We need a small six-axis robot arm to sell to machine builders, who will fit it into their own cells for loading lathes and presses and for light welding. They keep asking for about 750 mm from the base axis to the wrist centre, and 5 kg for gripper and part together, with the load's centre up to 60 mm ahead of the tool flange and 50 mm off its axis. The first three axes should do 150°/s and the wrist 200°/s, the base should turn 140° each way, and it should come back to a point within 0.1 mm. Plan on 300 a year.

It bolts to a stand with a top 330 mm square and M12 tapped holes, two at each corner, 100 and 132 mm from the centre lines. The back, where the plugs go, may overhang. An arm that was taken off must find its place again. Tools go on an ISO 9409-1-31.5-4-M5 flange. The control cabinet is separate and runs from a 220 V single-phase, 16 A socket. Keep the arm under 40 kg so two people can set it up. Expect coolant mist, grinding dust and the odd spark, but no hosing. Nothing may hang outside where a machine door can catch it. When the power fails the arm has to stay where it is, and it has to know its position after a two-month shutdown.

We're a small foundry and machine shop. We have no heat-treatment furnace, and about $20,000 for tooling in all. Building one should cost us no more than $5,000, bought parts included.

# The design

**What the load asks of each axis**

The worst pose is the arm stretched out level. I split the reach into 85 mm from the base axis to the shoulder, 295 mm of upper arm, and a forearm that runs 138 mm above the elbow axis and 340 mm out. The last two make 367 mm in a straight line, so the wrist centre gets to 747 mm. The tool face is 111 mm further on.

With the load's centre 60 mm past the flange, it acts 833 mm from the shoulder: 5 × 9.81 × 0.833 = 41 N m. From my mass estimates the links add about 64 N m, so J2 must hold about 105 N m for as long as it likes. J3 needs about 46 N m, J4 and J5 about 10, and J6 5 × 9.81 × 0.05 = 2.5 N m.

The 0.1 mm target picks the gearing. A planetary gearbox with 3 arc minutes of play lets the tool wander 0.75 mm at 858 mm. Strain wave units have practically none. I buy them housed, with a crossed roller output bearing, so each link bolts straight to an output, and the only joint bearing seat I machine is the one on J5's idle side.

Servos at 3,000 rpm through 100:1 give 180°/s on J1 to J3. Ratios of 80:1 give 225°/s on J4 and J5, and 50:1 gives 360°/s on J6. Each axis gets the smaller of the reducer's rating and what the motor delivers:

- J1: 400 W, size 32, 88 N m rated and 266 peak. It lifts nothing. The stretched arm's inertia is about 8.5 kg m², so it reaches full speed in 8.5 × 3.14 / 266 = 0.1 s, or a little more with the motor's own inertia.
- J2: 750 W, size 32, 137 rated and 333 peak, against 105.
- J3: 400 W, size 25, 67 rated against 46.
- J4: 150 W, 16 rated against 10, after 0.25 N m of seal and bearing drag is taken off at the input. The gear mesh takes more: at the 0.7 I allow the other units, 11.5 are left.
- J5: 100 W, 17 rated against 10.
- J6: 50 W, 5 rated against 2.5.

Every motor has a brake. J2's holds 3.2 × 100 = 320 N m at the joint, and J3's 150.

**Keeping the cables inside**

Hollow reducers on every axis would let the cables run up the middle. They cost more than cup units, and each then needs its motor set aside on a belt. The $5,000 decides against that. J1 to J3 get cup units with the motor in line, and the cables go round them. Only J4 gets a hollow unit, because two cables must pass along its axis. Its motor sits beside it on a 1:1 belt. A fixed acetal sleeve keeps the cables off the spinning input.

At J1 five cables lie in a rolling loop in a tray round the reducer, between a moulded drum under the turret and the base's wall. That leaves a fold of about 29 mm radius for 6.5 mm cable, or 4.5 diameters. It is tight, so these cables are wear parts. A band carrier on an acetal liner keeps them off the castings. At J2 and J3 printed PA12 guides hold the cables fast past the reducers, and only slack in the upper arm bends. A mould for these undercut guides isn't worth its price at 300 a year.

**The wrist**

With J5's motor in line with its reducer, the motor's end would stand 171 mm from the centre plane, 93 mm beyond the cheek. So the motor lies across the forearm, 114 mm back, and drives by a belt under the side cover. J6 could be driven from the forearm through bevel gears. That means gears to cut and shim, so I put the 50 W motor in the wrist body, directly behind its reducer. It weighs 430 g, which J5 can carry.

**Links from our own foundry**

Motors and reducers weigh 14.7 kg. The links come to roughly 17 kg in aluminium and would pass 40 kg in iron at the same walls. Die casting would spend the tooling money on the first large link. Weldments mean hours of fitting and machining on every arm. So the nine large pieces and covers are sand cast in A356, with about 4 to 4.5 mm walls and mostly 1° of draft, and only seats, stops, openings and holes are machined. Without a furnace I size them as cast, for a yield of about 83 MPa.

That shapes the upper arm. It hangs on one side of shoulder and elbow, so the load twists it. J1 twists it most, when it stands upright with the forearm level, so I allow J1's whole peak of 266 N m. An open channel 4 mm thick would see 3 × 266,000 / (210 × 16) = 238 MPa of shear. A closed box of about 110 by 34 mm sees 266,000 / (2 × 3,740 × 4) = 9 MPa. So a cast deck closes the box, and the cables lie above it under a thin cover that carries nothing. A fork that holds the arm from both sides would twist less but needs a second bearing seat at each joint. The reducers' own bearings should make that unnecessary, but J1's peak can tilt them with up to 266 N m, which must be checked against their maker's limits before release.

Adapters, collar, stop blocks and J6 plate are turned or milled from 6061 bar. Cam hubs, J5 shaft and tool flange are C45 steel. Flat covers are laser-cut 5052. The two side covers are one ABS moulding, symmetrical so that it fits both sides, and its mould takes a share of the tooling money.

**Stops, seals and memory**

J1's range is ±160°. At 167° a lug on the turret meets a rubber sleeve on a cast post. The drive's peak there is 266 / 0.146 = 1,820 N, or about 11 MPa on the rubber. Whether it bears that isn't shown: its grade has to be chosen with the new stops. J2 and J3 have rubber-ended blocks on their reducers' flanges, and J4 and J5 have a pin in a track. J6 has no stop.

Felt strips seal J1 to J3, and foam gaskets lie under the sheet covers, except the bottom plate. One lithium AA cell behind its own door feeds the six encoders. At 0.4 mA, two months take 0.6 Ah, and such a cell holds about 2.4.

**Putting it together**

The J1 to J3 drives are built on the bench as cartridges. J1's goes into the base, then liner, carrier and cables go into the open tray. The turret comes down over them and is screwed on through a lid in its top, so it lifts off again with the base still bolted down. Shoulder drive, upper arm, elbow, J4, bare forearm and wrist follow. Cables are drawn in plugs first, before guides, clamps and covers go on. Each reducer's output is clocked to its link by a diamond pin. Keys in notches set the zeros of J1 to J4, a pin that of J5, and a square that of J6.

**Check against the brief**

- Reach: met as "about 750 mm", with 747.
- Payload: met on every axis by rated torque, with J4 the closest at 10 of 11.5 N m, and J2 next at 105 of 137. Castings and output bearings are to be tested at full load.
- Speed: met, 180°/s on the first three axes and at least 225°/s in the wrist.
- Base turn: met, 160° each way, of which the new stops may take no more than 20°.
- Repeatability: to be tested.
- Stand: met. The foot is 292 mm square with eight 13 mm holes on the given pattern, and two 8 mm dowel holes find its place again. The stand has no pins to match, so these holes go right through the foot: with the arm bolted down, the buyer drills and reams the stand through them, and sets the two pins that come in the box. Each has an inside thread, by which it is pulled before the arm comes off. The rear box overhangs the stand's top by 24 mm, on the side where that is allowed.
- Tool flange: met for the bolt circle, the 20 mm recess and the 5 mm pin hole. Missed for the outside, which is 52 mm across where the standard has 40, so tools must centre in the recess and not on the rim. That stays open until the flange gets a 40 mm rim ahead of its screws, or you agree to the recess alone.
- Supply: met with a cap. The motors total 1,850 W, and at full load their drives could draw about twice that in VA, or 3.7 kVA, where the socket gives 3.5 kVA. So the controller caps the motors' sum at 1,200 W. That takes 1.2 × 2 = 2.4 kVA and leaves 1.1 kVA for brakes and controls. Twice is a guess, and the cap may slow hard moves; both are to be tested with the cabinet.
- Mass: my estimates run from 32 to 36 kg, without the new stops and the covered route; to be confirmed on the scales with both.
- Holding and memory: met by the brakes and the cell.
- Nothing outside: met for the arm's own cables, whose only outside plugs are at the back of the base. Missed for the tool's: there is no way inside for a gripper's hose or a torch lead, so these must be tied along the outside. Before release both need a covered route that no door can catch; its course and the added price have to be worked out.
- Mist, dust and sparks: to be tested. I claim no IP number, and sparks will mark the painted ABS covers, which therefore need a more resistant material.
- Cost and tooling: neither is costed yet. Both must be before release, and the shop's capacity for 300 arms, or 2,700 castings, a year must be checked by then. Cup units, sand castings and laser-cut covers serve both aims. The patterns and the moulds for side cover, cable drum and J1 buffer must share the $20,000.

Three more weak spots remain. The J1 cables will wear, and the slack in the upper arm is drawn tighter still, at 20 mm or 3 diameters. Both need a life test, and wider bends or thinner cables if they fail it. The stops are sized for the drives' peak torque and not for a crash at full speed, so the controller slows each axis ahead of its limit. A controller can fail, so the J1 to J3 stops must be resized to catch the loaded arm at full speed, which may cost some travel. There is no lifting eye, so the arm is lifted in a sling round the shoulder. A sling can slip, so the turret needs a screw-in eye above the folded arm's centre of gravity, whose place has to be worked out. The eye comes out after the lift, so that no door can catch it.

The new stops, the eye, the covered route and the side covers' new material aren't yet in the model that follows. They hold up its release, and so do the open point on the tool flange, a crash test of the stops and a load test of the eye.

design.py (build123d, millimetres) builds the pieces and their assembly, and ends with product, the parts list, where each made piece names the folder of its shop programs. Part 1 of 5:

FILE: design.py
"""Six-axis industrial arm, 750 mm reach, 5 kg payload. The arm points to -x; each link is built in its own frame."""
from functools import cache
from math import acos, atan2, cos, degrees, dist, pi, radians, sin, sqrt, tan
from typing import NamedTuple

from build123d import *


# ---------------------------------------------------------------- axes and pose
SHOULDER_X, SHOULDER_Z = -85, 358
UPPER_ARM = 295
ELBOW_OFFSET = 138
FOREARM = 340
ARM_LEAN, FOREARM_DROOP, TOOL_DROOP = 28, 5.5, 45
J1_RANGE, J2_RANGE, J3_DOWN, J3_UP, J4_RANGE, J5_RANGE, J6_RANGE = 160, 100, 70, 90, 160, 115, 360

# ---------------------------------------------------------------- shop sizes
DRAFT = 1  # on all walls that leave the sand
WALL = 4.5
PLAY, CAM_PLAY = 0.04, 0.01  # off each pilot, and off those that centre a wave generator
OUTPUT_PLAY = 0.03  # the links' pilots are F7 on the bought h7 outputs of J1 to J3, so that pilot and diamond pin go in together
GRIP, LIGHT_GRIP = 0.03, 0.012  # on each pressed ring and dowel, and on a miniature bearing
CENTRING, ALIGNING = 0.02, 0.04  # the zones for the axes of what centres a drive, and of pin holes, their pilots and the fork's two seats
LEAD = 0.5  # lead-in chamfer, and the break on a cut edge that a hand meets
PAD = 1.5  # machined seats stand this far above the cast face
PITCH = {3: 0.5, 4: 0.7, 5: 0.8, 6: 1, 8: 1.25, 20: 1.5}  # ISO metric coarse, and the sockets' fine thread
TAP_DRILL = {3: 2.5, 4: 3.3, 5: 4.2, 6: 5, 8: 6.8}
CLEAR = {3: 3.4, 4: 4.5, 5: 5.5, 6: 6.6, 8: 9}
HEAD = {3: 5.5, 4: 7, 5: 8.5, 6: 10, 8: 13}  # ISO 4762
SINK = {3: 6, 4: 8, 5: 10, 6: 11, 8: 15}
HEX = {3: 2.5, 4: 3, 5: 4, 6: 5, 8: 6}
BUTTON = {4: (7.6, 2.2, 2.5), 8: (14, 4.4, 5)}  # ISO 7380: head, height, key
WASHER = {3: (3.2, 7, 0.5), 4: (4.3, 9, 0.8), 6: (6.4, 12, 1.6), 8: (8.4, 16, 1.6)}  # ISO 7089, under the output screws that bear on castings
DOWEL_D, DOWEL_L, DOWEL_IN, DOWEL_EDGE = 4, 10, 5, 4  # one clocks each link on its reducer's output: how deep in the link, how far inside the pilot
DOWEL_LAND, DOWEL_WAIST = 1, 3.2  # its head is a diamond, relieved toward the pilot
NOTCH_W, NOTCH_L, NOTCH_DEPTH = 4, 10, 2.5  # a 4 mm key slides into two notches outside the seal when an axis stands at zero
DRILL_POINT = 140
PANEL_SHEET, COVER_SHEET, BRACKET_SHEET = 2.28, 1.52, 4.76
GASKET_SHEET, GASKET = 1.5, 1  # closed-cell foam under the sheet covers, free and squeezed
J1_FELT, BARREL_FELT, FELT_SQUEEZE = (8, 4), (2.5, 3.5), 0.5  # width and height of the strips that seal J1, and J2 and J3


class Gear(NamedTuple):
    """A housed strain wave cup unit. z = 0 is the flange's face on the input side."""
    size: int
    ratio: int
    rated: float
    peak: float
    flange: float
    thick: float
    body: float
    up: float  # output face
    down: float  # input face
    out: float  # output diameter
    proud: float  # output above the housing
    bore: float
    teeth: float  # pitch diameter
    width: float
    recess: float  # pilot for the motor adapter
    mount: tuple  # circle, count, thread
    output: tuple
    inlet: tuple
    grams: int
    seams: tuple = ()  # where the rings of its housing meet


class Servo(NamedTuple):
    """An AC servo with brake and encoder. z = 0 is its face, and its plug lies on +x."""
    watts: int
    torque: float
    brake: float
    frame: float
    corner: float
    length: float
    flange: float
    pilot: float
    mount: tuple  # circle, count, thread
    shaft: float
    tip: float
    key: tuple  # width, length, depth in the shaft
    end: int  # thread in the tip
    plug: tuple  # height, width, length
    magnets: tuple  # diameter, length
    grams: int


# ---------------------------------------------------------------- bought drives
GEAR_32 = Gear(32, 100, 137, 333, 138, 12, 113, 50, 7, 80, 4, 27, 81.3, 14, 88, (125, 12, 6), (58, 8, 8), (100, 8, 5), 2200)
GEAR_25 = Gear(25, 100, 67, 157, 107, 10, 86, 40, 6, 62, 4, 21, 63.5, 10, 67, (96, 12, 5), (44, 8, 6), (76, 8, 4), 1100)
GEAR_17 = Gear(17, 80, 22, 43, 79, 8, 63, 32, 5, 42, 3, 11, 43.2, 6.5, 48, (71, 6, 4), (28, 6, 4), (55.5, 8, 3), 460)
GEAR_14 = Gear(14, 50, 5.4, 18, 64, 6, 52, 34, 3, 51, 6, 12, 35.6, 6, 40, (58, 6, 3), (42, 6, 3), (46, 0, 3), 320, (11, 19, 24))  # in the slim housing that stands out of the wrist
GEAR_RECESS, GEAR_GAP, CUP_WALL, GEAR_EFFICIENCY = 5, 0.3, 0.8, 0.7
SERVO_750 = Servo(750, 2.39, 3.2, 80, 106, 140, 8, 70, (90, 4, 6), 19, 35, (6, 25, 3.5), 6, (13, 20, 22), (42, 45), 2800)
SERVO_400 = Servo(400, 1.27, 1.5, 60, 80, 119, 8, 50, (70, 4, 5), 14, 30, (5, 20, 3), 5, (11, 18, 20), (32, 40), 1480)
SERVO_100 = Servo(100, 0.32, 0.32, 40, 54, 95, 5, 30, (46, 2, 4), 8, 25, (3, 10, 1.8), 3, (10, 14, 13), (20, 28), 540)
SERVO_150 = SERVO_100._replace(watts=150, torque=0.48, brake=0.48, length=112, magnets=(20, 42), grams=700)
SERVO_50 = SERVO_100._replace(watts=50, torque=0.16, length=82, magnets=(20, 15), grams=430)
SERVO_PILOT, SERVO_SHOULDER, SERVO_RPM, SERVO_OVERLOAD = 2.5, 3.5, 3000, 3
END_WASHERS = {6: (26, 2, 12), 5: (20, 2, 12), 3: (11, 1.5, 8)}  # diameter, thickness, length of the screw; on J1 to J3 they shut the keyway
HOLLOW_FLANGE, HOLLOW_THICK, HOLLOW_BODY, HOLLOW_DEPTH, HOLLOW_UP, HOLLOW_END = 84, 7, 64, 28.5, 20, 35.5  # hollow unit 17
HOLLOW_BORE, HOLLOW_SHAFT, HOLLOW_OUT, HOLLOW_IN, HOLLOW_PROUD = 19, 24, 54, 32, 3
HOLLOW_MOUNT, HOLLOW_OUTPUT, HOLLOW_INPUT, HOLLOW_THREAD = (74, 12, 3), (40, 12, 3), (25.5, 6, 3), 4.5
HOLLOW_REAR, HOLLOW_DRAG = (56, (-90, -30, 30, 90), 4, 10), 0.25  # circle, angles, thread and depth in its rear face; N m that its seals and bearings take
BELT_PITCH, BELT_W, BELT_BACK, BELT_LAND, BELT_EFFICIENCY = 3, 9, 0.8, 0.38, 0.95  # HTD 3M
BELT_TOOTH = [(0.35, 1.15), (0.65, 0.94), (0.88, 0.55), (1.1, 0)]
J4_TEETH, J4_BELT, J5_TEETH, J5_BELT = 40, 75, 24, 100
PULLEY_L, PULLEY_FLANGE, PULLEY_RIM, GROOVE_DEPTH, GROOVE_W, SET_M, SET_L = 14, 1.5, 1.5, 1.28, 2, 3, 4
BEARING_686, BEARING_688, BEARING_6810 = (6, 13, 5), (8, 16, 5), (50, 65, 7)
SHAFT_SEAL, INPUT_SEAL = (30, 47, 7), (10, 17, 3)
O_CORD, O_DEPTH, O_WIDTH, O_START = 1.5, 1.15, 2, 1.2
OVERRUN, BUFFER_GRIP = 2, 0.2  # degrees from a range's end to its buffer; each buffer is this much tighter than its seat
STOP_PIN, STOP_PIN_L, STOP_PIN_IN, STOP_PAD, TRACK_W, TRACK_DEPTH = 10, 22, 9.5, (14, 7.5), 11, 10  # on J4 and J5 a pin runs so deep in a track between two pads
POWER_COUPLER, SIGNAL_COUPLER = (25, 12.5, 4.5), (25, 12.5, 5)  # mated plug pairs, slim enough to pass the J4 sleeve beside a cable: length, width, height
CLIP_W, CLIP_T, CLIP_REACH = 9.5, 1, 9.5

# ---------------------------------------------------------------- base
FOOT, FOOT_T, FOOT_R = 292, 13, 46
ANCHOR_D, ANCHOR_NEAR, ANCHOR_FAR = 13, 100, 132  # for M12
DRUM_R, DRUM_TOP = 138, 210
BOX_HALF, BOX_BACK, BOX_BOTTOM, BOX_STEP = 82, 189, 21, 140
BOX_BLEND, FOOT_BLEND, BOX_EDGE = 16, 5, 3
STOP_ANGLE, STOP_FACE, STOP_BACK, STOP_H = 167, (140, 152), 155, 16  # J1's buffer: where the lug meets it, along the lug from and to, its back and height
STOP_POST, STOP_ROOT, STOP_BEAM = (142, 152.5, 13), 1.2, (138, 155, 18)  # the post in it: from x, to x, half length; its blend; the beam under it: from x, to x, depth
LIP_IN, LIP_OUT, LIP_TOP = 128.5, 132.5, 214.5  # stands up into the turret's disc
BASE_WALL, FLOOR_R, BOTTOM_D, BOTTOM_SINK, BOTTOM_PCD = 4, 122, 266, 4, 256
FOOT_PIN, FOOT_PIN_AT, J1_NOTCH = 8, 116, 90  # two dowel holes find the robot's place on its stand again, which is drilled and reamed through them; the two loose pins, ISO 8735, aren't drawn
DECK_Z, DECK_T, DECK_BOSS_R = 154, 14, 70
DECK_SLOPE, DECK_CONE = 26, (7, 4.5)  # the cone that carries the J1 reducer: its height of section at the boss and at the wall
DECK_WINDOW = (115, 56, 21)  # x, length, width
WALL_WINDOW, TRAY_WINDOW = (36, 106), (-50, 26, 133, 196)  # from the rear box to the motor room (from z, to z) and to the J1 loop (from y, to y, from z, to z)
WINDOW_R, WINDOW_FRAME = 14, 6
RISER_X, RISER_Y, RISER_CLAMP_Z, RISER_BLOCK = 114, -8, 143, 9.5  # where the cables are clamped over the deck's window
LINER_T, LINER_GAP, LINER_NOTCH, PILLAR_R, PILLAR_PCD = 1.5, 1, (104, -30, 28), 5, 224  # the floor of the J1 loop; its notch: from x, from y, to y
PORT_HALF, PORT_FRAME, PORT_LAP, PORT_SEAM = 65, 8, 12, 1
SOCKET_PORT, BATTERY_PORT = (48, 122), (132, 196)  # from z, to z
SOCKET_D, SOCKET_FLANGE, SOCKET_OUT, SOCKET_IN, SOCKET_THREAD, SOCKET_NUT = 23, 27, 17, 12, 20, 4
SOCKETS, SOCKET_CODE = [(y, z) for z in (65, 99) for y in (-26, 11, 48)], 40  # socket n has its second key at n times this angle
BOARD_L, BOARD_W, BOARD_T, BOARD_HOLES, BOARD_Z, STANDOFF_L, STANDOFF_D = 84, 56, 1.6, (76, 48), 164, 8, 4.2
BOARD_PLUGS = [(-25 + 10 * k, -20) for k in range(6)]
CELL_Y, HOLDER_PEG, HOLDER_PEG_D = 13, (23.24, 6), 2.64  # Keystone 2460 holder for one AA cell
EARTH_AT, EARTH_L, LUG_T, LUG_L, LOCK_T, PLUG_H = (-50, 92), 12, 0.8, 12, 0.5, 7
TERMINAL_Z, TERMINAL_M, TERMINAL_BOSS, TERMINAL_LOCK = 28.5, 6, (7, 18), (6.4, 11, 0.7)  # the site's earth, under the connector plate
BOND_BOSS, BOND_DEPTH, BOND_FACE, BASE_BONDS = 7, 8, 15, (142, 52, 113)  # each link's earth point: radius, thread, spot face; x, y to each side and z of the base's two

# ---------------------------------------------------------------- turret
DISC_R, DISC_Z, DISC_TOP, DISC_PCD = 138, 212, 228, 224
LUG_TIP, LUG_HALF, LUG_BLEND = -165, 10, 6
COLUMN_R, COLUMN_FOOT, COLUMN_BEVEL = 87, 12, 12
SLOPE, SLOPE_X, SLOPE_Z = 28, -49, 426
HUMP_BACK, HUMP_HALF, HUMP_TOP, HUMP_BEVEL = 119, 34, 308, 14
DISC_EDGE, HUMP_EDGE, HUMP_BLEND = 3, 3, 5
BARREL_R, BARREL_NEAR, BARREL_FAR, BARREL_IN = 79, -100, 98, 72
CHEST_FRONT, CHEST_BACK, CHEST_Y = -59, 20, 88  # cable way on the far side of the column
J2_RING, J2_EXIT = 12, 140
FLOOR_BOSS, FLOOR_SEAT, FLOOR_GRIP, FLOOR_SPOT = 46, 56, 13, 18  # on the J1 output: the boss's radius and that of the face round it, wall under the screws, spot faces
FLOOR_TOP, FLOOR_UNDER = (38, 229), (80, 223.5)  # the floor is a cone: radius where its top starts and z at the column; radius and z where its underside ends
SPOUT_AT, SPOUT, SPOUT_H, SPOUT_PLAY, SPOUT_COLLAR, SPOUT_EDGE = (71, 4), (46, 20), 16, 0.3, 4, 0.8  # the cable drum's spout stands in a window of the floor
DISC_POCKET, DISC_RIB, DISC_BOSS, DISC_PLUG_L, SEAL_GROOVE = (106.5, 33, 11), 6, 8, 8, 6  # radius, width and depth under the disc; depth of the groove for the lip
DISC_POCKETS = (60, 90, 210, 240, 270, 300)  # the disc stays solid behind the lug, under the hump and where the melt feeds these
DRUM_OUT, DRUM_WALL, DRUM_H, DRUM_FLANGE, DRUM_PCD = 59.5, 2, 43.5, 2.5, 104  # the cable drum
DRUM_RIB, DRUM_RIB_AT, DRUM_RIB_WEB, INSERT_D = (65.5, 10), -17, 1.5, 5  # takes the carrier's moving end: radius, width, angle, the wall over its M4 insert, and the insert's hole
TOP_LID, TOP_WINDOW, TOP_SINK, TOP_SHIFT = (114, 100), (92, 78), 5, 5.5  # over the J1 output screws
TOP_CORED = (86, 72)  # the window under that lid is cast as a thin skin, and milled out
HATCH, HATCH_WINDOW, HATCH_SCREWS, HATCH_R, HATCH_SINK, HATCH_FRAME = (60, 49), (54, 25), (44, 37), 7, 2.5, 7  # over a cable clamp
BRIDGE_RIB, BRIDGE_FLANGE = 5, 3  # a clamp's bridge is a T with two bosses, which leaves no heavy place in the casting
HUMP_CLAMP_X, HUMP_CLAMP_Z = 93, 266
ADAPTER_T, ADAPTER_SPIGOT, ADAPTER_ROOM, SEAL_AT = 16, 4.5, 56, -2
HUB_FLANGE, HUB_T, HUB_AT, HUB_SCREWS = 45, 4, 6, (38, 6, 3)


class Cap(NamedTuple):
    radius: float
    height: float
    bevel: tuple  # across, along
    circle: float
    seat: float
    notch: float
    spot: float  # the milled face under each head


SHOULDER_CAP = Cap(77.5, 49, (14, 21), 142, 10, 11, 14)
ELBOW_CAP = Cap(61.5, 40, (14, 22), 112, 14, 9, 12)
CAP_WALL, CAP_M, CAP_BOSS, CAP_BOSS_L, CAP_BLEND = 4, 5, 6, 18, 2

# ---------------------------------------------------------------- upper arm
ARM_ROOT_R, ARM_TIP_R, ARM_FLANK_R, ARM_EDGE = 79, 64.5, 850, 3
ARM_NEAR, ARM_TIP_NEAR, ARM_FAR, CRANK_FROM, CRANK_TO, CRANK_BLEND = 99.5, 88.5, 152, 106, 228, 30
ARM_LAND, ARM_GAP, HUB_PROUD, ARM_SINK, HUB_BLEND = 1, 0.5, 9, 2.5, 8  # the machined lands, their gap to the barrels, the hubs over them, the pilots' depth
ARM_WALL, ARM_INNER_EDGE, ARM_DECK, ARM_BOSS, SCREW_INSET = 4, 4, 133.5, 4, 5  # the deck closes the arm to a box; the cables lie over it
J2_HUB, J3_HUB = (48, 50, 9, 12), (36, 38, 5, 10)  # radius of the boss, radius and thickness of the ring, wall under the screws
J2_WELL, J3_WELL = (76, 3, 6), (265, 282, 0)  # where the deck ends round each slot: along the arm on its two sides, and across it between them
WELL_WALL, WELL_BLEND, CORE_HOLE, CORE_HOLES = 5, 8, 24, (122, 205)  # the holes lie in the deck
ARM_SCREW_AT, ROOT_SCREW_AT, TIP_SCREW_AT = (100, 170, 240), (72, 144, 216, 288), (-75, 10, 75)  # the cover's screws: along the arm, and angles round its ends
SLOT_W, J2_SPARE, J3_SPARE, SLOT_BOSS = 14.5, 21, 25, (15, 11)  # the slots pass a motor plug, and end so many degrees past each range in a thicker floor
J2_STOP, J3_STOP, STOP_GAP = (39.5, 30, 22), (58, 45, 27), 1  # a stop block's half angle, and the angles of its outer screws and the guide's; room round the lugs
J2_BUFFER, J3_BUFFER, BUFFER_KEY = (20, 18), (22, 14), (5, 1.5)  # angle and thickness of each of its two layers; the keyhole's diameter and depth to its centre
STOP_TOP, STOP_STEP, STOP_SILL, STOP_SEAT, STOP_WINDOW = 1.5, 7, 10, 6, 17.5  # under the land, and under that; over the flange: sill and screw seats; half width
J2_GUIDE, J3_GUIDE = (64.2, 22), (48.7, 12)  # radius at the slot, and length of the nose
GUIDE_WAY, GUIDE_WALL, GUIDE_SLIT, GUIDE_FOOT, GUIDE_EAR, GUIDE_TONGUE, TIE = (32, 7), 1.7, 5, 2.5, 3, 10, (4.8, 1.2)
J2_NOTCH, J3_NOTCH, NOTCH_OUT = 90, 60, 3.5  # their angles, and how far outside the barrel's bore they start
CLAMP_L, CLAMP_W, CLAMP_H, CLAMP_R, CLAMP_SCREWS, CLAMP_NOTCH = 52, 12, 11, 3, 41, (33.4, 5.9)
CLAMP_AT, CLAMP_Y, ARM_BOND = 152, 137, (172, 34)

# ---------------------------------------------------------------- elbow housing
CASE_FRONT, CASE_BACK, CASE_HALF, CASE_TOP, CASE_BEVEL = -122, 80, 61, 203, 21
KEEL_FROM, KEEL_Z, KEEL_HALF, CHIN_Z, NOSE_R, NOSE_ANGLE = 100, 21, 25, 76, 59, 49
BLOCK = [(-90, 105), (-90, 34), (-53, -30), (20, -30), (61, 4), (61, 105)]
BLOCK_HALF, BLOCK_BEVEL, ELBOW_BLEND = 53, (11, 8), 6
ELBOW_R, ELBOW_NEAR, ELBOW_FAR, ELBOW_IN = 63, -72, 87, 56.5
HOOD_HALF, HOOD_TOP, HOOD_Y, HOOD_CLAMP_Z = 35, 126, 84, 90  # cable way on the far side
J3_RING, CASE_FACE_T = 12, 10
REAR_SCREWS = [(s * y, z) for s in (-1, 1) for y, z in ((47, 187), (51, 96), (19, 31))]
REAR_T, REAR_BEVEL, REAR_SEAT, REAR_NOTCH, DOME_R, DOME_TIP_R, DOME_H = 10, 3, 4, 9, 50, 43, 25
COLLAR_D, COLLAR_L = 117, 20
COLLAR_PCD, COLLAR_GRIP = 97, 5.5  # the screws lie under the stop track
J4_SOCKET, J4_TEETH_FROM, J4_PULLEY_L, J4_PULLEY_GRIP, J4_FLANK = 3, 5, 16, 12, 15  # the pulley on the reducer's input; the angle of its teeth's flanks
MOUNT_H, MOUNT_T, MOUNT_PILOT, MOUNT_LEG, MOUNT_WINDOW, MOUNT_CORNER = 31, 7, 3, 24, 46, 7
SLEEVE_SEAT, SLEEVE_BORE, SLEEVE_GRIP, SLEEVE_PLAY, SLEEVE_FLANGE = 18, 15, 0.1, 0.2, (34, 3)
SLEEVE_SCREWS = (25, 2, 3)  # circle, count and thread of those that hold its flange on the mount
BRACKET_L, BRACKET_W, BRACKET_SLOTS, BRACKET_SLIDE = 42, 70, (20, 57), 4

# ---------------------------------------------------------------- forearm
FORK_ROOT, FORK_HIGH, FORK_HALF, FORK_GAP, FORK_R, FORK_NECK = -143, 45, 78, 38.5, 53, 25
ROOT_R, ROOT_FADE, TAPER_X, TAPER = 57, -215, -187, 34
THROAT_X, THROAT_HALF, THROAT_TOP = -255, 28, -234
THROAT_BLEND, ROOT_BLEND, RISE_BLEND = 4, 20, 4
ROOT_WALL, ROOT_GRIP, ROOT_BOSS, ROOT_PILOT, THROAT_HOLE, J4_NOTCH_R = 9, 7.5, 62, 2.5, 48, 53
COVER_T, COVER_END, COVER_TOP, COVER_SINK = 4, -146, 20, 2
RISE_BASE, RISE_TOP = (40, 26), (30, 18)  # radius at the wrist, half height of the strip
COVER_SCREWS = [(-386.5, 0), (-250, -39), (-250, 39)]
TAIL_SCREW_X, TAIL_SCREW_Z, TAIL_SEAT, TAIL_BOSS = -152, 38, 52, 4.5
J5_OUT_Y, J5_MOTOR_Y, IDLE_Y, IDLE_SEAT_Y, IDLE_BOSS = -32, -66, 38, 41, 38
J5_STOP_R, J5_STOP_BOSS, J5_ZERO, J5_BAND = 43, 9, 150, (21, 13.5)  # the stop pin in the idle cheek; angle of the zero pin's holes; the band under the track
FORK_BOND = (-200, 52, -32)
INPUT_COVER_D, INPUT_COVER_T, INPUT_COLLAR, INPUT_FLOAT = 63.5, 7.5, INPUT_SEAL[0], 0.3
STUB_BORE, STUB_PILOT, STUB_LIP, STUB_PCD, STUB_FLOAT = 28, 38, 3, 44, 1

# ---------------------------------------------------------------- wrist and tool
WRIST_R, WRIST_HALF, WRIST_HIGH, WRIST_FRONT, WRIST_TAIL, WRIST_EDGE, WRIST_BLEND = 53.5, 36.5, 41, -57, 62, 2.5, 5
WRIST_FACE_T, WRIST_BORE, WRIST_BOSS, WRIST_GRIP, IDLE_PAD = 14, 66, -21.5, 6.5, 27
J6_PLATE, J6_PLATE_R, J6_SPIGOT, J6_CORNERS = (83, 74, 11), 4, 2, (68, 61)
TOOL_D, TOOL_T, TOOL_SPIGOT = 52, 9, 2
TOOL_PCD, TOOL_RECESS, TOOL_RECESS_DEPTH, TOOL_PIN, TOOL_M = 31.5, 20, 6, 5, 5  # ISO 9409-1-31.5-4-M5
PAYLOAD = 5  # kg

# ---------------------------------------------------------------- cable ways
CABLE_D, CABLE_PITCH, PIGTAIL_D, EARTH_D, PAIR_D = 6.5, 6.6, 5, 2.5, 2
BEND = 3 * CABLE_D + 0.5
CHANNEL_Y = CLAMP_Y + CABLE_D / 2
GUIDE_Y = CHANNEL_Y + 4
SERVICE_X, SERVICE_Z, SERVICE_SPREAD = 74, 24, 18  # the spare loops behind the connector plate
CARRIER, CARRIER_WALL, CARRIER_OUT, CARRIER_HOOP, CARRIER_PITCH = (9.5, 38.4), 1.2, 128, 4, 22  # the band that carries the J1 loop
LOOP_FIXED, LOOP_FOLD, LOOP_MOVING, SPOUT_WAY = 30, 165, 50, (69, 3)  # the angles of its ends and its fold; where the cables rise out of it
CARRIER_PLAY, CARRIER_SLIT, CARRIER_TAB = 0.1, 4, 5  # off the drum; in each hoop, for laying the cables in; half the width of its two ends
HUMP_BEND, J2_PASS, J2_BEND, HOOD_WAY = (231, 245), 83, (20, 33.5), 62
J2_BOW, J3_BOW = (44, (80, 30), 126), (180, (214, -26), 36)  # the slack in the upper arm: a corner past the axis, one at the side, and one in line with the clamp
IDLE_WAY, CLIP_X, CLIP_Z = 58, (-262, -303), 22.5
COUPLER_CLIPS = [(CLIP_X[0], -18.5), (sum(CLIP_X) / 2, CLIP_Z)]  # x and z of those that hold the couplers of J5 and J6
COIL_R, COIL_TURNS, COIL_TOP = 30, 1.5, 72  # the J6 lead round the J5 axis


# ================================================================ frames and helpers
UP = (Align.CENTER, Align.CENTER, Align.MIN)
FLIP = Rot(180, 0, 0)
LEAN = tan(radians(DRAFT))


def facing(at, way, x=None):
    return Location(Plane(at, x_dir=x, z_dir=way))


def lift(z):
    return Pos(0, 0, z)


def polar(r, angle):
    return r * cos(radians(angle)), r * sin(radians(angle))


def ring(place, circle, count, start=0):
    return [place * Pos(*polar(circle / 2, start + 360 * k / count)) for k in range(count)]


def paired(place, circle):
    """Eight places, two along each side of a square motor."""
    return ring(place, circle, 4, 15) + ring(place, circle, 4, -15)


def shifted(spots, z):
    return [spot * lift(z) for spot in spots]


def within(place, spots):
    return [place * spot for spot in spots]


SHOULDER = Pos(SHOULDER_X, 0, SHOULDER_Z) * Rot(0, ARM_LEAN, 0)
ELBOW = SHOULDER * lift(UPPER_ARM) * Rot(0, -ARM_LEAN - FOREARM_DROOP, 0)
FORK = ELBOW * lift(ELBOW_OFFSET)
WRIST = FORK * Pos(-FOREARM, 0, 0) * Rot(0, FOREARM_DROOP - TOOL_DROOP, 0)
X, Y, Z = Vector(1, 0, 0), Vector(0, 1, 0), Vector(0, 0, 1)

# Each reducer's seat, in the frame of the link that carries it
J1_SEAT = lift(DECK_Z)
J2_AXIS = facing((SHOULDER_X, 0, SHOULDER_Z), Y, Z)
J2_SEAT_Y = ARM_NEAR - ARM_LAND - HUB_PROUD + ARM_SINK - GEAR_32.up
J2_SEAT = J2_AXIS * lift(J2_SEAT_Y) * Rot(0, 0, J2_EXIT)
J3_AXIS = facing((0, 0, 0), Y, Z)
J3_SEAT_Y = ARM_TIP_NEAR - ARM_LAND - HUB_PROUD + ARM_SINK - GEAR_25.up
J3_SEAT = J3_AXIS * lift(J3_SEAT_Y)
J4_SEAT = facing((CASE_FRONT, 0, ELBOW_OFFSET), -X, Z)
J5_AXIS = facing((-FOREARM, 0, 0), Y, X)
J5_SEAT = J5_AXIS * lift(J5_OUT_Y - GEAR_17.up)
J6_FACE = facing((WRIST_FRONT, 0, 0), -X, Z)
J6_SEAT = J6_FACE * lift(J6_PLATE[2])
J4_SPAN, J5_SPAN = (J4_BELT - J4_TEETH) * BELT_PITCH / 2, (J5_BELT - J5_TEETH) * BELT_PITCH / 2


class Holes(NamedTuple):
    """Like holes. Each spot lies on the face, with its z pointing out of the metal."""
    spots: list
    d: float
    depth: float
    kind: str = "drill"  # or "tap", "ream", "flat"
    blind: bool = False

    @property
    def drilled(self):
        """How deep the drill's full diameter goes in a blind hole."""
        return self.depth + {"tap": 3 * PITCH.get(self.d, 0), "ream": 1}.get(self.kind, 0)


def tapped(spots, m, depth, blind=False):
    return Holes(spots, m, depth, "tap", blind)


def sunk(spots, m, depth, sink):
    """Clearance holes, with counterbores for the heads."""
    return [Holes(spots, SINK[m], sink, "flat", True), Holes(shifted(spots, -sink), CLEAR[m], depth - sink)]


def washered(spots, m, depth, sink):
    """Clearance holes, with spot faces for washers."""
    return [Holes(spots, WASHER[m][1] + 0.5, sink, "flat", True), Holes(shifted(spots, -sink), CLEAR[m], depth - sink)]


def dowel_spot(out, screws):
    """On an output's face, half-way between two screws; x points away from the axis."""
    return Rot(0, 0, 180 / screws) * Pos(out / 2 - DOWEL_EDGE, 0)


def dowel_hole(spot, through=0):
    """The link's hole, in which the dowel that stands at spot is pressed."""
    return Holes([spot * FLIP], DOWEL_D - GRIP, through or DOWEL_IN, "ream", not through)


def dowel_socket(spot):
    """The hole that slips over that dowel."""
    return Holes([spot], DOWEL_D + GRIP, DOWEL_L - DOWEL_IN + 0.5, "ream", True)


def broken(profile):
    """A profile's points; a corner given as (r, z, c) is chamfered by c."""
    points = []
    for k, (r, z, *c) in enumerate(profile):
        for other in (profile[k - 1], profile[(k + 1) % len(profile)]) if c else ():
            f = c[0] / dist((r, z), other[:2])
            points.append((r + (other[0] - r) * f, z + (other[1] - z) * f))
        points += [] if c else [(r, z)]
    return points


def outline(points, blend=0):
    with BuildSketch() as shape:
        with BuildLine():
            Polyline(*points, close=True)
        make_face()
        if blend:
            fillet(shape.vertices(), blend)
    return shape.sketch


def disc(r):
    with BuildSketch() as shape:
        Circle(r)
    return shape.sketch


def slot(length, width, angle=0):
    with BuildSketch() as shape:
        SlotOverall(length, width, rotation=angle)
    return shape.sketch


def rounded(x0, x1, y0, y1, r):
    return outline([(x0, y0), (x1, y0), (x1, y1), (x0, y1)], r)


def turned(profile, blend=0):
    with BuildPart() as solid:
        with BuildSketch(Plane.XZ) as section:
            add(outline(broken(profile)))
            if blend:
                fillet([v for v in section.vertices() if v.X > 0.1], blend)
        revolve(axis=Axis.Z)
    return solid.part


def parted(shape, plane, half, draft=DRAFT):
    """An outline drawn out to both sides of a mould's parting, with draft."""
    with BuildPart() as solid:
        with BuildSketch(plane):
            add(shape)
        extrude(amount=half, taper=draft)
        mirror(about=plane)
    return solid.part


def across(shape, half):
    return parted(shape, Plane.XZ, half)


def mirrored(points, flip="x"):
    """One half of an outline, followed by its mirror image."""
    return points + [(-u, v) if flip == "x" else (u, -v) for u, v in points[::-1]]


def prism(shape, plane, start, end):
    with BuildPart() as solid:
        with BuildSketch(plane.offset(start)):
            add(shape)
        extrude(amount=end - start, dir=plane.z_dir)
    return solid.part


def box(x0, x1, y0, y1, z0, z1):
    return Solid.make_box(x1 - x0, y1 - y0, z1 - z0, Plane((x0, y0, z0)))


def rod(r, z0, z1):
    return Solid.make_cylinder(r, z1 - z0, Plane((0, 0, z0)))


def tube(bore, outer, z0, z1):
    return turned([(bore / 2, z0), (outer / 2, z0), (outer / 2, z1), (bore / 2, z1)])


def barrel(r, near, far):
    """A round body along z that is widest at the parting."""
    return turned([(0, near), (r + near * LEAN, near), (r, 0), (r - far * LEAN, far), (0, far)])


def seat(d, depth):
    """The room of a bore below z = 0, with its lead-in."""
    return turned([(0, 0), (d / 2 + LEAD, 0), (d / 2, -LEAD), (d / 2, -depth), (0, -depth)])


def countersink(d):
    """The break on the mouth of a hole, at z = 0."""
    return turned([(0, -LEAD), (d / 2, -LEAD), (d / 2 + 2 * LEAD, LEAD), (0, LEAD)])


def put(shape, *places, mode=Mode.ADD):
    with Locations(*places or [Pos()]):
        add(shape, mode=mode)


def cut(shape, *places):
    put(shape, *places, mode=Mode.SUBTRACT)


def drill(*sets):
    for holes in sets:
        r, rest = holes.d / 2, [(0, -holes.depth)]
        if holes.blind and holes.kind != "flat":
            core = {"tap": TAP_DRILL.get(holes.d), "ream": holes.d - 0.2}.get(holes.kind, holes.d) / 2
            rest = [(core, -holes.depth), (core, -holes.drilled)] * (core < r) + [(0, -holes.drilled - core / tan(radians(DRILL_POINT / 2)))]
        cut(turned([(0, 0), (r, 0), (r, -holes.depth), *rest]), *holes.spots)


def lathed(profile, *holes):
    with BuildPart() as part:
        put(turned(profile))
        drill(*holes)
    return part.part


def track(r, start, end, width):
    """A slot along a circle, with round ends."""
    with BuildSketch() as shape:
        SlotArc(Edge.make_circle(r, start_angle=start, end_angle=end), width)
    return shape.sketch


def sector(r, width, start, end):
    """A band along a circle, with square ends."""
    with BuildSketch() as shape:
        with BuildLine():
            inner, outer = (CenterArc((0, 0), r + s * width / 2, start, end - start) for s in (-1, 1))
            Line(inner @ 0, outer @ 0)
            Line(inner @ 1, outer @ 1)
        make_face()
    return shape.sketch


def strip(start, end, width):
    with BuildSketch() as shape:
        SlotArc(Edge.make_line(start, end), width)
    return shape.sketch


def notch_at(face, r, angle):
    """The middle of a zero notch that runs outward from radius r; the z of face points out of the metal."""
    return face * Rot(0, 0, angle) * Pos(r + NOTCH_L / 2, 0)


def notch():
    return prism(slot(NOTCH_L, NOTCH_W), Plane.XY, -NOTCH_DEPTH, 0)


def centred(size, r, grow=0):
    return rounded(-size[0] / 2 - grow, size[0] / 2 + grow, -size[1] / 2 - grow, size[1] / 2 + grow, r)


class Anchor(NamedTuple):
    """A cable clamp on a cast bridge, behind a flush hatch; both places lie on their seats"""
    hatch: Location
    clamp: Location

    @property
    def hatch_taps(self):
        return tapped(within(self.hatch, HATCH_SPOTS), 4, HATCH_FRAME)

    @property
    def clamp_taps(self):
        return tapped(ring(self.clamp, CLAMP_SCREWS, 2), 4, RISER_BLOCK)


HATCH_SPOTS = [Pos(sx * HATCH_SCREWS[0] / 2, sy * HATCH_SCREWS[1] / 2) for sx in (-1, 1) for sy in (-1, 1)]
HATCH_RECESS = centred(HATCH, HATCH_R, 0.3)


def cast_anchor(anchor):
    """Takes frame and bridge out of a casting's room."""
    cut(prism(centred(HATCH, HATCH_R, 3), Plane.XY, -HATCH_FRAME, 0), anchor.hatch)
    cut(prism(centred((HATCH[0] + 6, BRIDGE_RIB), 0), Plane.XY, -RISER_BLOCK, -PAD), anchor.clamp)
    cut(prism(slot(CLAMP_L, CLAMP_W - 1), Plane.XY, -BRIDGE_FLANGE, 0), anchor.clamp)
    cut(rod(TAIL_BOSS, -RISER_BLOCK, 0), *anchor.clamp_taps.spots)


def machine_anchor(anchor):
    cut(prism(HATCH_RECESS, Plane.XY, 0, HATCH_SINK), anchor.hatch)
    cut(prism(centred(HATCH_WINDOW, HATCH_R), Plane.XY, -HATCH_FRAME, 0), anchor.hatch)
    drill(anchor.hatch_taps, anchor.clamp_taps)


def sheet(shape, thickness, spots=(), windows=()):
    """A flat piece, with holes for M4 screws."""
    with BuildPart() as piece:
        with BuildSketch():
            add(shape)
            for window in windows:
                add(window, mode=Mode.SUBTRACT)
            for spot in spots:
                add(spot * disc(CLEAR[4] / 2), mode=Mode.SUBTRACT)
        extrude(amount=thickness)
    return piece.part


def make_hatch():
    return sheet(centred(HATCH, HATCH_R), COVER_SHEET, HATCH_SPOTS)


def make_hatch_gasket():
    return sheet(centred(HATCH, HATCH_R), GASKET_SHEET, HATCH_SPOTS, [centred(HATCH_WINDOW, HATCH_R, -1)])


def bond(spot):
    """The tapped hole of an earth point."""
    return tapped([spot], 4, BOND_DEPTH, True)


def bond_face(spot):
    return Holes([spot * lift(PAD)], BOND_FACE, PAD, "flat", True)


# ================================================================ base
BOTTOM_TAPS = tapped(ring(lift(BOTTOM_SINK) * FLIP, BOTTOM_PCD, 6), 4, FOOT_T - BOTTOM_SINK)
ANCHORS = Holes([Pos(sx * x, sy * y, 0) * FLIP for sx in (-1, 1) for sy in (-1, 1) for x, y in ((ANCHOR_NEAR, ANCHOR_FAR), (ANCHOR_FAR, ANCHOR_NEAR))], ANCHOR_D, FOOT_T)
ANCHOR_MOUTHS = [spot * FLIP * lift(FOOT_T) for spot in ANCHORS.spots]
DECK_HOLES = Holes(ring(lift(DECK_Z - DECK_T) * FLIP, *GEAR_32.mount[:2]), CLEAR[GEAR_32.mount[2]], DECK_T)
PORT = facing((BOX_BACK, 0, 0), X, Y)
PORT_SCREWS = {port: [(s * (PORT_HALF + PORT_LAP / 2), z) for s in (-1, 1) for z in (port[0] + 4, port[1] - 4)] for port in (SOCKET_PORT, BATTERY_PORT)}
PORT_TAPS = {port: tapped([PORT * Pos(*p) for p in spots], 4, PORT_FRAME) for port, spots in PORT_SCREWS.items()}
PORT_BAR = (SOCKET_PORT[1] + BATTERY_PORT[0]) / 2
FOOT_PINS = Holes([Pos(s * FOOT_PIN_AT, s * FOOT_PIN_AT) * FLIP for s in (-1, 1)], FOOT_PIN, FOOT_T, "ream")
BASE_NOTCH = notch_at(lift(DRUM_TOP), LIP_OUT + 0.2, J1_NOTCH)
TERMINAL_TAP = tapped([PORT * Pos(0, TERMINAL_Z)], TERMINAL_M, 11, True)
BASE_BOND_SPOTS = [facing((BASE_BONDS[0], s * BASE_BONDS[1], BASE_BONDS[2]), X, Z * s) for s in (-1, 1)]
LINER_Z = DECK_Z + GEAR_32.thick
PILLARS = ring(lift(LINER_Z), PILLAR_PCD, 6, LOOP_FIXED)
LINER_TAPS = tapped(PILLARS[:1] + PILLARS[-2:], 4, 9, True)  # where the loop's fold never comes
RISER_CLAMP = facing((RISER_X - CABLE_D / 2, RISER_Y, RISER_CLAMP_Z), X, Y)
RISER_TAPS = tapped(ring(RISER_CLAMP, CLAMP_SCREWS, 2), 4, RISER_BLOCK)


def drum_r(z):
    return DRUM_R - (z - FOOT_T) * LEAN


def box_section(low, inset=0):
    """The rear box seen from behind."""
    return mirrored([(BOX_HALF - inset - (z - FOOT_T) * LEAN, z) for z in (low, DRUM_TOP - inset)])


def box_end():
    """The outline of the box where it overhangs the foot."""
    with BuildSketch() as section:
        add(outline(box_section(BOX_BOTTOM)))
        fillet(section.vertices().group_by(Axis.Y)[0], BOX_EDGE)
    return section.sketch


def foot_plan():
    return centred((FOOT, FOOT), FOOT_R)


@cache
def base_skin():
    with BuildPart() as base:
        put(turned([(0, FOOT_T), (DRUM_R, FOOT_T), (drum_r(DRUM_TOP), DRUM_TOP), (0, DRUM_TOP)]))
        put(prism(outline(box_section(FOOT_T)), Plane.YZ, 0, BOX_STEP))
        fillet(base.edges().filter_by_position(Axis.X, 0, FLOOR_R).filter_by_position(Axis.Z, FOOT_T + 1, DRUM_TOP - 1), BOX_BLEND)
        with BuildSketch():
            add(foot_plan())
        extrude(amount=FOOT_T, taper=DRAFT)
        on_foot = base.edges().filter_by_position(Axis.Z, FOOT_T - 0.1, FOOT_T + 0.1)
        fillet([e for e in on_foot if max(abs(e.center().X), abs(e.center().Y)) < BOX_STEP - 1 and e.center().length < BOX_BACK - 30], FOOT_BLEND)
        with BuildSketch(Plane.YZ.offset(BOX_STEP)):
            add(box_end())
        extrude(amount=BOX_BACK - BOX_STEP, dir=X)
        put(turned([(0, DRUM_TOP), (LIP_OUT, DRUM_TOP), (LIP_OUT - (LIP_TOP - DRUM_TOP) * LEAN, LIP_TOP), (0, LIP_TOP)]))
        with BuildSketch(Plane.XY.offset(DRUM_TOP)):
            add(stop_post())
        extrude(amount=STOP_H, taper=DRAFT)
        fillet(base.edges(Select.LAST).filter_by_position(Axis.Z, DRUM_TOP - 0.1, DRUM_TOP + 0.1), STOP_ROOT)
    return base.part


def stop_post(inset=0):
    front, back, half = STOP_POST
    return rounded(front + inset, back - inset, inset - half, half - inset, 2)


def deck_z(r):
    """The middle of the deck's cone, which aims at the circle of the reducer's screws."""
    return DECK_Z - DECK_T / 2 - (r - GEAR_32.mount[0] / 2) * tan(radians(DECK_SLOPE))


def on_wall(z):
    return drum_r(z) - BASE_WALL, z


@cache
def base_room():
    """The motor room under the deck, the cable tray over it and the rear box"""
    top, boss, (root, rim), edge = DECK_Z - PAD, DECK_Z - DECK_T + PAD, DECK_CONE, deck_z(DRUM_R - BASE_WALL)
    with BuildPart() as room:
        put(turned([(0, FOOT_T), on_wall(FOOT_T), on_wall(edge - rim / 2), (DECK_BOSS_R + 3, deck_z(DECK_BOSS_R + 3) - root / 2), (DECK_BOSS_R + 1, boss), (0, boss)], 2))
        put(rod(FLOOR_R, 0, FOOT_T + 1))
        put(turned([(0, top), (DECK_BOSS_R + 1, top), (DECK_BOSS_R + 5, deck_z(DECK_BOSS_R + 5) + root / 2), (*on_wall(edge + rim / 2), 4), on_wall(DRUM_TOP - BASE_WALL),
                    (LIP_IN, DRUM_TOP - BASE_WALL / 2), (LIP_IN, LIP_TOP), (0, LIP_TOP)]))
        cut(rod(DECK_BOSS_R, DECK_Z - DECK_T, DECK_Z))
        put(rod(GEAR_32.body / 2, FOOT_T, DRUM_TOP))
        cut(rod(PILLAR_R, deck_z(PILLAR_PCD / 2) - LINER_Z, 0), *PILLARS)
        put(prism(Pos(DECK_WINDOW[0], RISER_Y) * slot(*DECK_WINDOW[1:], 90), Plane.XY, WALL_WINDOW[1], DECK_Z))
        put(rear_box_room())
        cut(prism(rounded(-CLAMP_L / 2, CLAMP_L / 2, deck_z(RISER_X) - RISER_CLAMP_Z, CLAMP_W / 2, CLAMP_R), Plane(RISER_CLAMP), -RISER_BLOCK, 0))
    return room.part


def rear_box_room():
    (front, back, depth), (right, left, low, _) = STOP_BEAM, TRAY_WINDOW
    with BuildPart() as room:
        put(prism(outline(box_section(BOX_BOTTOM + BASE_WALL, BASE_WALL), 3), Plane.YZ, 0, BOX_BACK - PORT_FRAME))
        cut(turned([(0, FOOT_T), (DRUM_R, FOOT_T), (drum_r(DRUM_TOP), DRUM_TOP), (0, DRUM_TOP)]))
        for port in PORT_SCREWS:
            put(prism(rounded(-PORT_HALF, PORT_HALF, *port, 8), Plane.YZ, BOX_BACK - 2 * PORT_FRAME, BOX_BACK))
        cut(prism(rounded(right - WINDOW_FRAME, left + WINDOW_FRAME, low - WINDOW_FRAME, DRUM_TOP, WINDOW_R), Plane.YZ, FLOOR_R - 6, BOX_STEP))
        put(prism(rounded(-PORT_HALF, PORT_HALF, *WALL_WINDOW, WINDOW_R), Plane.YZ, FLOOR_R - 20, BOX_STEP))
        put(prism(rounded(*TRAY_WINDOW, WINDOW_R), Plane.YZ, FLOOR_R - 6, BOX_STEP))
        cut(prism(outline(mirrored([(BOX_HALF, DRUM_TOP), (BOX_HALF, DRUM_TOP - BASE_WALL), (2 * STOP_POST[2], DRUM_TOP - depth)])), Plane.YZ, front, back))
        cut(rod(TERMINAL_BOSS[0], -TERMINAL_BOSS[1], 0), *TERMINAL_TAP.spots)
        cut(rod(BOND_BOSS, FLOOR_R - BASE_BONDS[0], PAD), *BASE_BOND_SPOTS)
    return room.part


def make_base():
    with BuildPart() as base:
        put(base_skin())
        chamfer(base.faces().sort_by(Axis.Z)[0].edges(), LEAD)
        chamfer(base.faces().sort_by(Axis.X)[-1].edges(), LEAD)
        cut(base_room())
        cut(rod(BOTTOM_D / 2 + 1, 0, BOTTOM_SINK))
        cut(seat(GEAR_32.body, DECK_T), J1_SEAT)
        cut(notch(), BASE_NOTCH)
        drill(ANCHORS, FOOT_PINS, BOTTOM_TAPS, DECK_HOLES, *PORT_TAPS.values(), RISER_TAPS, LINER_TAPS, TERMINAL_TAP, *map(bond_face, BASE_BOND_SPOTS), *map(bond, BASE_BOND_SPOTS))
        cut(countersink(ANCHOR_D), *ANCHOR_MOUTHS)
    return base.part


POST_X = sum(STOP_POST[:2]) / 2
FROM_POST = Pos(-POST_X, 0)  # the base's frame, seen from the middle of the post


def buffer_hole():
    with BuildPart() as hole:
        extrude(FROM_POST * stop_post(BUFFER_GRIP), STOP_H, taper=DRAFT)
    return hole.part


def make_j1_buffer():  # stretched over the post; each end lies flat against the turret's lug when that meets it
    inner, outer = ((Rot(0, 0, 180 - STOP_ANGLE) * Pos(along, -LUG_HALF)).position for along in (DISC_R - LUG_BLEND, STOP_FACE[1]))
    with BuildPart() as buffer:
        with BuildSketch() as plan:
            with Locations(FROM_POST):
                add(outline(mirrored([(STOP_BACK, STOP_POST[2]), (outer.X, outer.Y), (inner.X, inner.Y)], "y")))
                Circle(STOP_FACE[0], mode=Mode.SUBTRACT)
            fillet(plan.vertices(), 1)
        extrude(amount=STOP_H, taper=DRAFT / 2)
        cut(buffer_hole())
    return buffer.part


def make_loop_liner():  # lies on the reducer's flange and six pillars; the J1 loop glides on it
    front, right, left = LINER_NOTCH
    return sheet(disc(LIP_IN - LINER_GAP), LINER_T, shifted(LINER_TAPS.spots, -LINER_Z), [disc(GEAR_32.body / 2 + LINER_GAP / 2), rounded(front, FOOT, right, left, 6)])


def make_bottom_plate():
    return sheet(disc(BOTTOM_D / 2), COVER_SHEET, ring(Pos(), BOTTOM_PCD, len(BOTTOM_TAPS.spots)))

BOARD_SCREWS = [(sx * BOARD_HOLES[0] / 2, sy * BOARD_HOLES[1] / 2) for sx in (-1, 1) for sy in (-1, 1)]
STANDOFFS = [(x, BOARD_Z + y) for x, y in BOARD_SCREWS]


def port_plate(port, low, high, *holes):
    with BuildPart() as plate:
        with BuildSketch():
            add(rounded(-PORT_HALF - PORT_LAP, PORT_HALF + PORT_LAP, low, high, 4))
            for spots, d in ((PORT_SCREWS[port], CLEAR[4]), *holes):
                with Locations(*spots):
                    Circle(d / 2, mode=Mode.SUBTRACT)
        extrude(amount=PANEL_SHEET)
    return plate.part


def make_connector_plate():
    return port_plate(SOCKET_PORT, SOCKET_PORT[0] - PORT_LAP, PORT_BAR - PORT_SEAM / 2, (SOCKETS, SOCKET_THREAD + 0.3), ([EARTH_AT], 4))


def make_battery_door():  # comes off by itself for a new cell, and opens the way to the J1 loop
    return port_plate(BATTERY_PORT, PORT_BAR + PORT_SEAM / 2, BATTERY_PORT[1] + PORT_LAP, (STANDOFFS, STANDOFF_D))


def make_port_gasket():  # under both
    face = rounded(-PORT_HALF - PORT_LAP, PORT_HALF + PORT_LAP, SOCKET_PORT[0] - PORT_LAP, BATTERY_PORT[1] + PORT_LAP, 4)
    return sheet(face, GASKET_SHEET, [Pos(*p) for spots in PORT_SCREWS.values() for p in spots], [rounded(-PORT_HALF, PORT_HALF, *port, 8) for port in PORT_SCREWS])


def make_battery_board():
    with BuildPart() as board:
        with BuildSketch():
            Rectangle(BOARD_L, BOARD_W)
            with Locations(*BOARD_SCREWS):
                Circle(1.6, mode=Mode.SUBTRACT)
            with Locations(*[(s * HOLDER_PEG[0], CELL_Y - s * HOLDER_PEG[1]) for s in (-1, 1)]):
                Circle(HOLDER_PEG_D / 2, mode=Mode.SUBTRACT)
        extrude(amount=BOARD_T)
    return board.part


# ================================================================ turret
J1_OUTPUT_Z = DECK_Z + GEAR_32.up
DISC_SPOTS = ring(lift(DISC_Z) * FLIP, DISC_PCD, 12)[1:]
DISC_TAPS = tapped(DISC_SPOTS, 8, DISC_TOP - DISC_Z)
DISC_MOUTHS = [spot * FLIP * lift(DISC_TAPS.depth - abs(spot.position.Y) * LEAN) for spot in DISC_SPOTS]  # on the drafted top
J2_TAPS = tapped(ring(J2_SEAT, *GEAR_32.mount[:2], 15), GEAR_32.mount[2], J2_RING)
SHOULDER_CAP_AT = J2_AXIS * lift(BARREL_NEAR) * FLIP
SHOULDER_CAP_TAPS = tapped(ring(SHOULDER_CAP_AT, SHOULDER_CAP.circle, 4), CAP_M, 12, True)
SHOULDER_BOND = SHOULDER_CAP_AT * Rot(0, 0, -135) * Pos(BARREL_IN + 1 - BOND_BOSS, 0)
FLOOR_PILOT = lift(J1_OUTPUT_Z - ARM_SINK) * FLIP
FLOOR_SPOTS = ring(lift(J1_OUTPUT_Z + FLOOR_GRIP), *GEAR_32.output[:2])
FLOOR_HOLES = [Holes(shifted(FLOOR_SPOTS, PAD), FLOOR_SPOT, PAD, "flat", True), Holes(FLOOR_SPOTS, CLEAR[GEAR_32.output[2]], FLOOR_GRIP)]
FLOOR_DOWEL = dowel_hole(lift(J1_OUTPUT_Z) * dowel_spot(GEAR_32.out, GEAR_32.output[1]))
DRUM_TAPS = tapped(ring(lift(DISC_Z) * FLIP, DRUM_PCD, 4, 45), 3, 11)
SEAL_R = (LIP_IN + LIP_OUT) / 2
DISC_NOTCH, BARREL_NOTCH = notch_at(lift(DISC_Z) * FLIP, LIP_OUT - 1, -J1_NOTCH), notch_at(J2_AXIS * lift(BARREL_FAR), BARREL_IN + NOTCH_OUT, J2_NOTCH)
HUMP_ANCHOR = Anchor(*[facing((x, 0, HUMP_CLAMP_Z), X, Y) for x in (HUMP_BACK - HATCH_SINK, HUMP_CLAMP_X - CABLE_D / 2)])


def slope_z(x, inset=0):
    return SLOPE_Z - (x - SLOPE_X) * tan(radians(SLOPE)) - inset / cos(radians(SLOPE))


def oval_spots(size):
    """Six screws round a lid."""
    r, off = size[1] / 2 - SCREW_INSET, (size[0] - size[1]) / 2
    return [Pos(off if abs(angle) < 90 else -off, 0) * Pos(*polar(r, angle)) for angle in range(-120, 181, 60)]


TOP_LID_AT = lift(slope_z(0)) * Rot(0, SLOPE, 0) * Pos(TOP_SHIFT, 0, -TOP_SINK)
TOP_TAPS = tapped(within(TOP_LID_AT, oval_spots(TOP_LID)), 4, HATCH_FRAME, True)
TOP_RECESS = slot(TOP_LID[0] + 0.6, TOP_LID[1] + 0.6)
TOP_RIM = TOP_LID_AT * lift(TOP_SINK - TOP_LID[1] / 2 * LEAN)  # where the recess's rim is lowest on the drafted top


def spout(grow):
    return Pos(*SPOUT_AT) * slot(SPOUT[0] + 2 * grow, SPOUT[1] + 2 * grow, 90)


def turret_column(inset):
    r = COLUMN_R - inset
    with BuildPart() as column:
        put(rod(r, DISC_Z, 2 * SLOPE_Z))
        split(bisect_by=Plane((0, 0, slope_z(0, inset) + 2), z_dir=Z.rotate(Axis.Y, SLOPE)), keep=Keep.BOTTOM)
        chamfer(column.edges().filter_by(GeomType.ELLIPSE), COLUMN_BEVEL - inset / 2)
        side = [(-DISC_R, 0), (DISC_R, 0), (DISC_R, slope_z(DISC_R, inset)), (SLOPE_X, slope_z(SLOPE_X, inset)), (-DISC_R, SHOULDER_Z)]
        put(across(outline(side), DISC_R), mode=Mode.INTERSECT)
    return column.part


def turret_hump(inset):
    """The small housing behind the column, in which the cables rise."""
    back, half, top, bevel = HUMP_BACK - inset, HUMP_HALF - inset, HUMP_TOP - inset, HUMP_BEVEL - inset / 2
    foot = [(DISC_Z - 2, 0)] if inset else [(DISC_TOP - 3, COLUMN_FOOT), (DISC_TOP - 3 + COLUMN_FOOT, 0)]
    with BuildPart() as hump:
        for z, grow in foot + [(top - bevel, 0), (top + 1, -bevel - 1)]:
            with BuildSketch(Plane.XY.offset(z)) as plan:
                corner = back + grow - (half + grow) * LEAN
                add(outline([(0, half + grow), (corner, half + grow), (back + grow, 0), (corner, -half - grow), (0, -half - grow)]))
                fillet(plan.vertices().group_by(Axis.X)[1], HUMP_EDGE)
        loft(ruled=True)
        put(across(rounded(-FOOT, FOOT, 0, top, 0), DISC_R), mode=Mode.INTERSECT)
    return hump.part


def turret_chest(inset):
    front, back, low = CHEST_FRONT + inset, CHEST_BACK - inset, DISC_TOP + 4 * inset - 8
    with BuildPart() as chest:
        with BuildSketch(Plane.XZ):
            add(outline([(front, low), (back, low), (back, slope_z(back, inset + COLUMN_BEVEL)), (front, slope_z(front, inset + COLUMN_BEVEL))], 8 - inset))
        extrude(amount=inset - CHEST_Y, taper=DRAFT)
    return chest.part


def disc_plan():
    """The turret's disc with its stop lug."""
    with BuildSketch() as plan:
        Circle(DISC_R)
        with Locations((LUG_TIP + 3 * LUG_HALF, 0)):
            SlotOverall(6 * LUG_HALF, 2 * LUG_HALF)
        fillet([v for v in plan.vertices() if abs(sqrt(v.X ** 2 + v.Y ** 2) - DISC_R) < 0.01 and v.X < 0], LUG_BLEND)
    return plan.sketch


@cache
def turret_skin():
    with BuildPart() as turret:
        with BuildSketch(Plane.XY.offset(DISC_Z)):
            add(disc_plan())
        extrude(amount=DISC_TOP - DISC_Z + 0.2)
        fillet(turret.edges().group_by(Axis.Z)[-1], DISC_EDGE)
        put(across(rounded(-FOOT, FOOT, 0, DISC_TOP, 0), DISC_R + 1), mode=Mode.INTERSECT)
        put(turned([(0, DISC_TOP - 3), (COLUMN_R + COLUMN_FOOT + 2, DISC_TOP - 3), (COLUMN_R - 1, DISC_TOP + COLUMN_FOOT), (0, DISC_TOP + COLUMN_FOOT)]))
        put(turret_column(0))
        put(turret_hump(0))
        seam = turret.edges().filter_by_position(Axis.X, COLUMN_R - 10, COLUMN_R - 0.1).filter_by_position(Axis.Z, DISC_TOP + COLUMN_FOOT + 1, HUMP_TOP)
        fillet([e for e in seam if e.length < HUMP_TOP - DISC_TOP], HUMP_BLEND)
        put(turret_chest(0))
        put(barrel(BARREL_R, BARREL_NEAR, BARREL_FAR), J2_AXIS)
    return turret.part


def disc_pocket():
    """Under the disc, between two of its holes."""
    radius, width, depth = DISC_POCKET
    with BuildPart() as pocket:
        with BuildSketch() as plan:
            Circle(radius + width / 2)
            Circle(radius - width / 2, mode=Mode.SUBTRACT)
            add(outline([(0, 0), (FOOT, 0), polar(FOOT, 30)]), mode=Mode.INTERSECT)
            for angle in (0, 30):
                Rectangle(FOOT, DISC_RIB, rotation=angle, mode=Mode.SUBTRACT)
                add(Rot(0, 0, angle) * strip((DISC_PCD / 2, 0), (DISC_R, 0), 2 * DISC_BOSS), mode=Mode.SUBTRACT)
            fillet(plan.vertices(), 3)
        extrude(amount=depth, taper=3 * DRAFT)
    return pocket.part


@cache
def turret_room():
    """The turret's inside, less its floor, the ring that carries the J2 reducer and the frames of lid and hatch"""
    hub = J1_OUTPUT_Z + FLOOR_GRIP + PAD
    with BuildPart() as room:
        put(turret_column(WALL))
        put(turret_hump(WALL))
        cut(turned([(0, 0), (DISC_R, 0), (DISC_R, FLOOR_UNDER[1]), (COLUMN_R + DISC_RIB, FLOOR_UNDER[1]), (COLUMN_R, FLOOR_TOP[1]), (COLUMN_R - WALL - 1, FLOOR_TOP[1]), (FLOOR_TOP[0], hub), (0, hub)]))
        put(turned([(FLOOR_SEAT, DISC_Z), (COLUMN_R - WALL, DISC_Z), (COLUMN_R - WALL, FLOOR_UNDER[1] - 2), FLOOR_UNDER]))
        cut(prism(spout(SPOUT_COLLAR), Plane.XY, DISC_Z, FLOOR_TOP[1] - 1))
        put(prism(spout(-2.5), Plane.XY, DISC_Z, FLOOR_TOP[1] + 1))
        put(turret_chest(WALL))
        put(rod(BARREL_IN, BARREL_NEAR, BARREL_FAR), J2_AXIS)
        cut(prism(slot(TOP_LID[0] + 6, TOP_LID[1] + 6), Plane.XY, -HATCH_FRAME, TOP_SINK), TOP_LID_AT)
        put(prism(slot(*TOP_CORED), Plane.XY, -HATCH_FRAME, 0), TOP_LID_AT)
        cut(rod(TAIL_BOSS, -TOP_TAPS.drilled - 3, 0), *TOP_TAPS.spots)
        put(rod(BARREL_IN, J2_SEAT_Y - J2_RING, BARREL_FAR), J2_AXIS)
        cut(turned([(GEAR_32.body / 2, -J2_RING), (BARREL_IN + 1, -J2_RING), (BARREL_IN + 1, -PAD), (GEAR_32.flange / 2, -PAD), (GEAR_32.flange / 2, 0), (GEAR_32.body / 2, 0)]), J2_SEAT)
        cut(rod(CAP_BOSS, -CAP_BOSS_L, 0), *SHOULDER_CAP_TAPS.spots)
        cut(rod(BOND_BOSS, -2 * BOND_BOSS, 0), SHOULDER_BOND)
        cast_anchor(HUMP_ANCHOR)
        put(disc_pocket(), *[lift(DISC_Z) * Rot(0, 0, angle) for angle in DISC_POCKETS])
    return room.part


def felt_seat(bore):
    """The recess in a barrel's end; z = 0 on that end."""
    return rod(bore + BARREL_FELT[0], ARM_GAP + FELT_SQUEEZE - BARREL_FELT[1], 0)
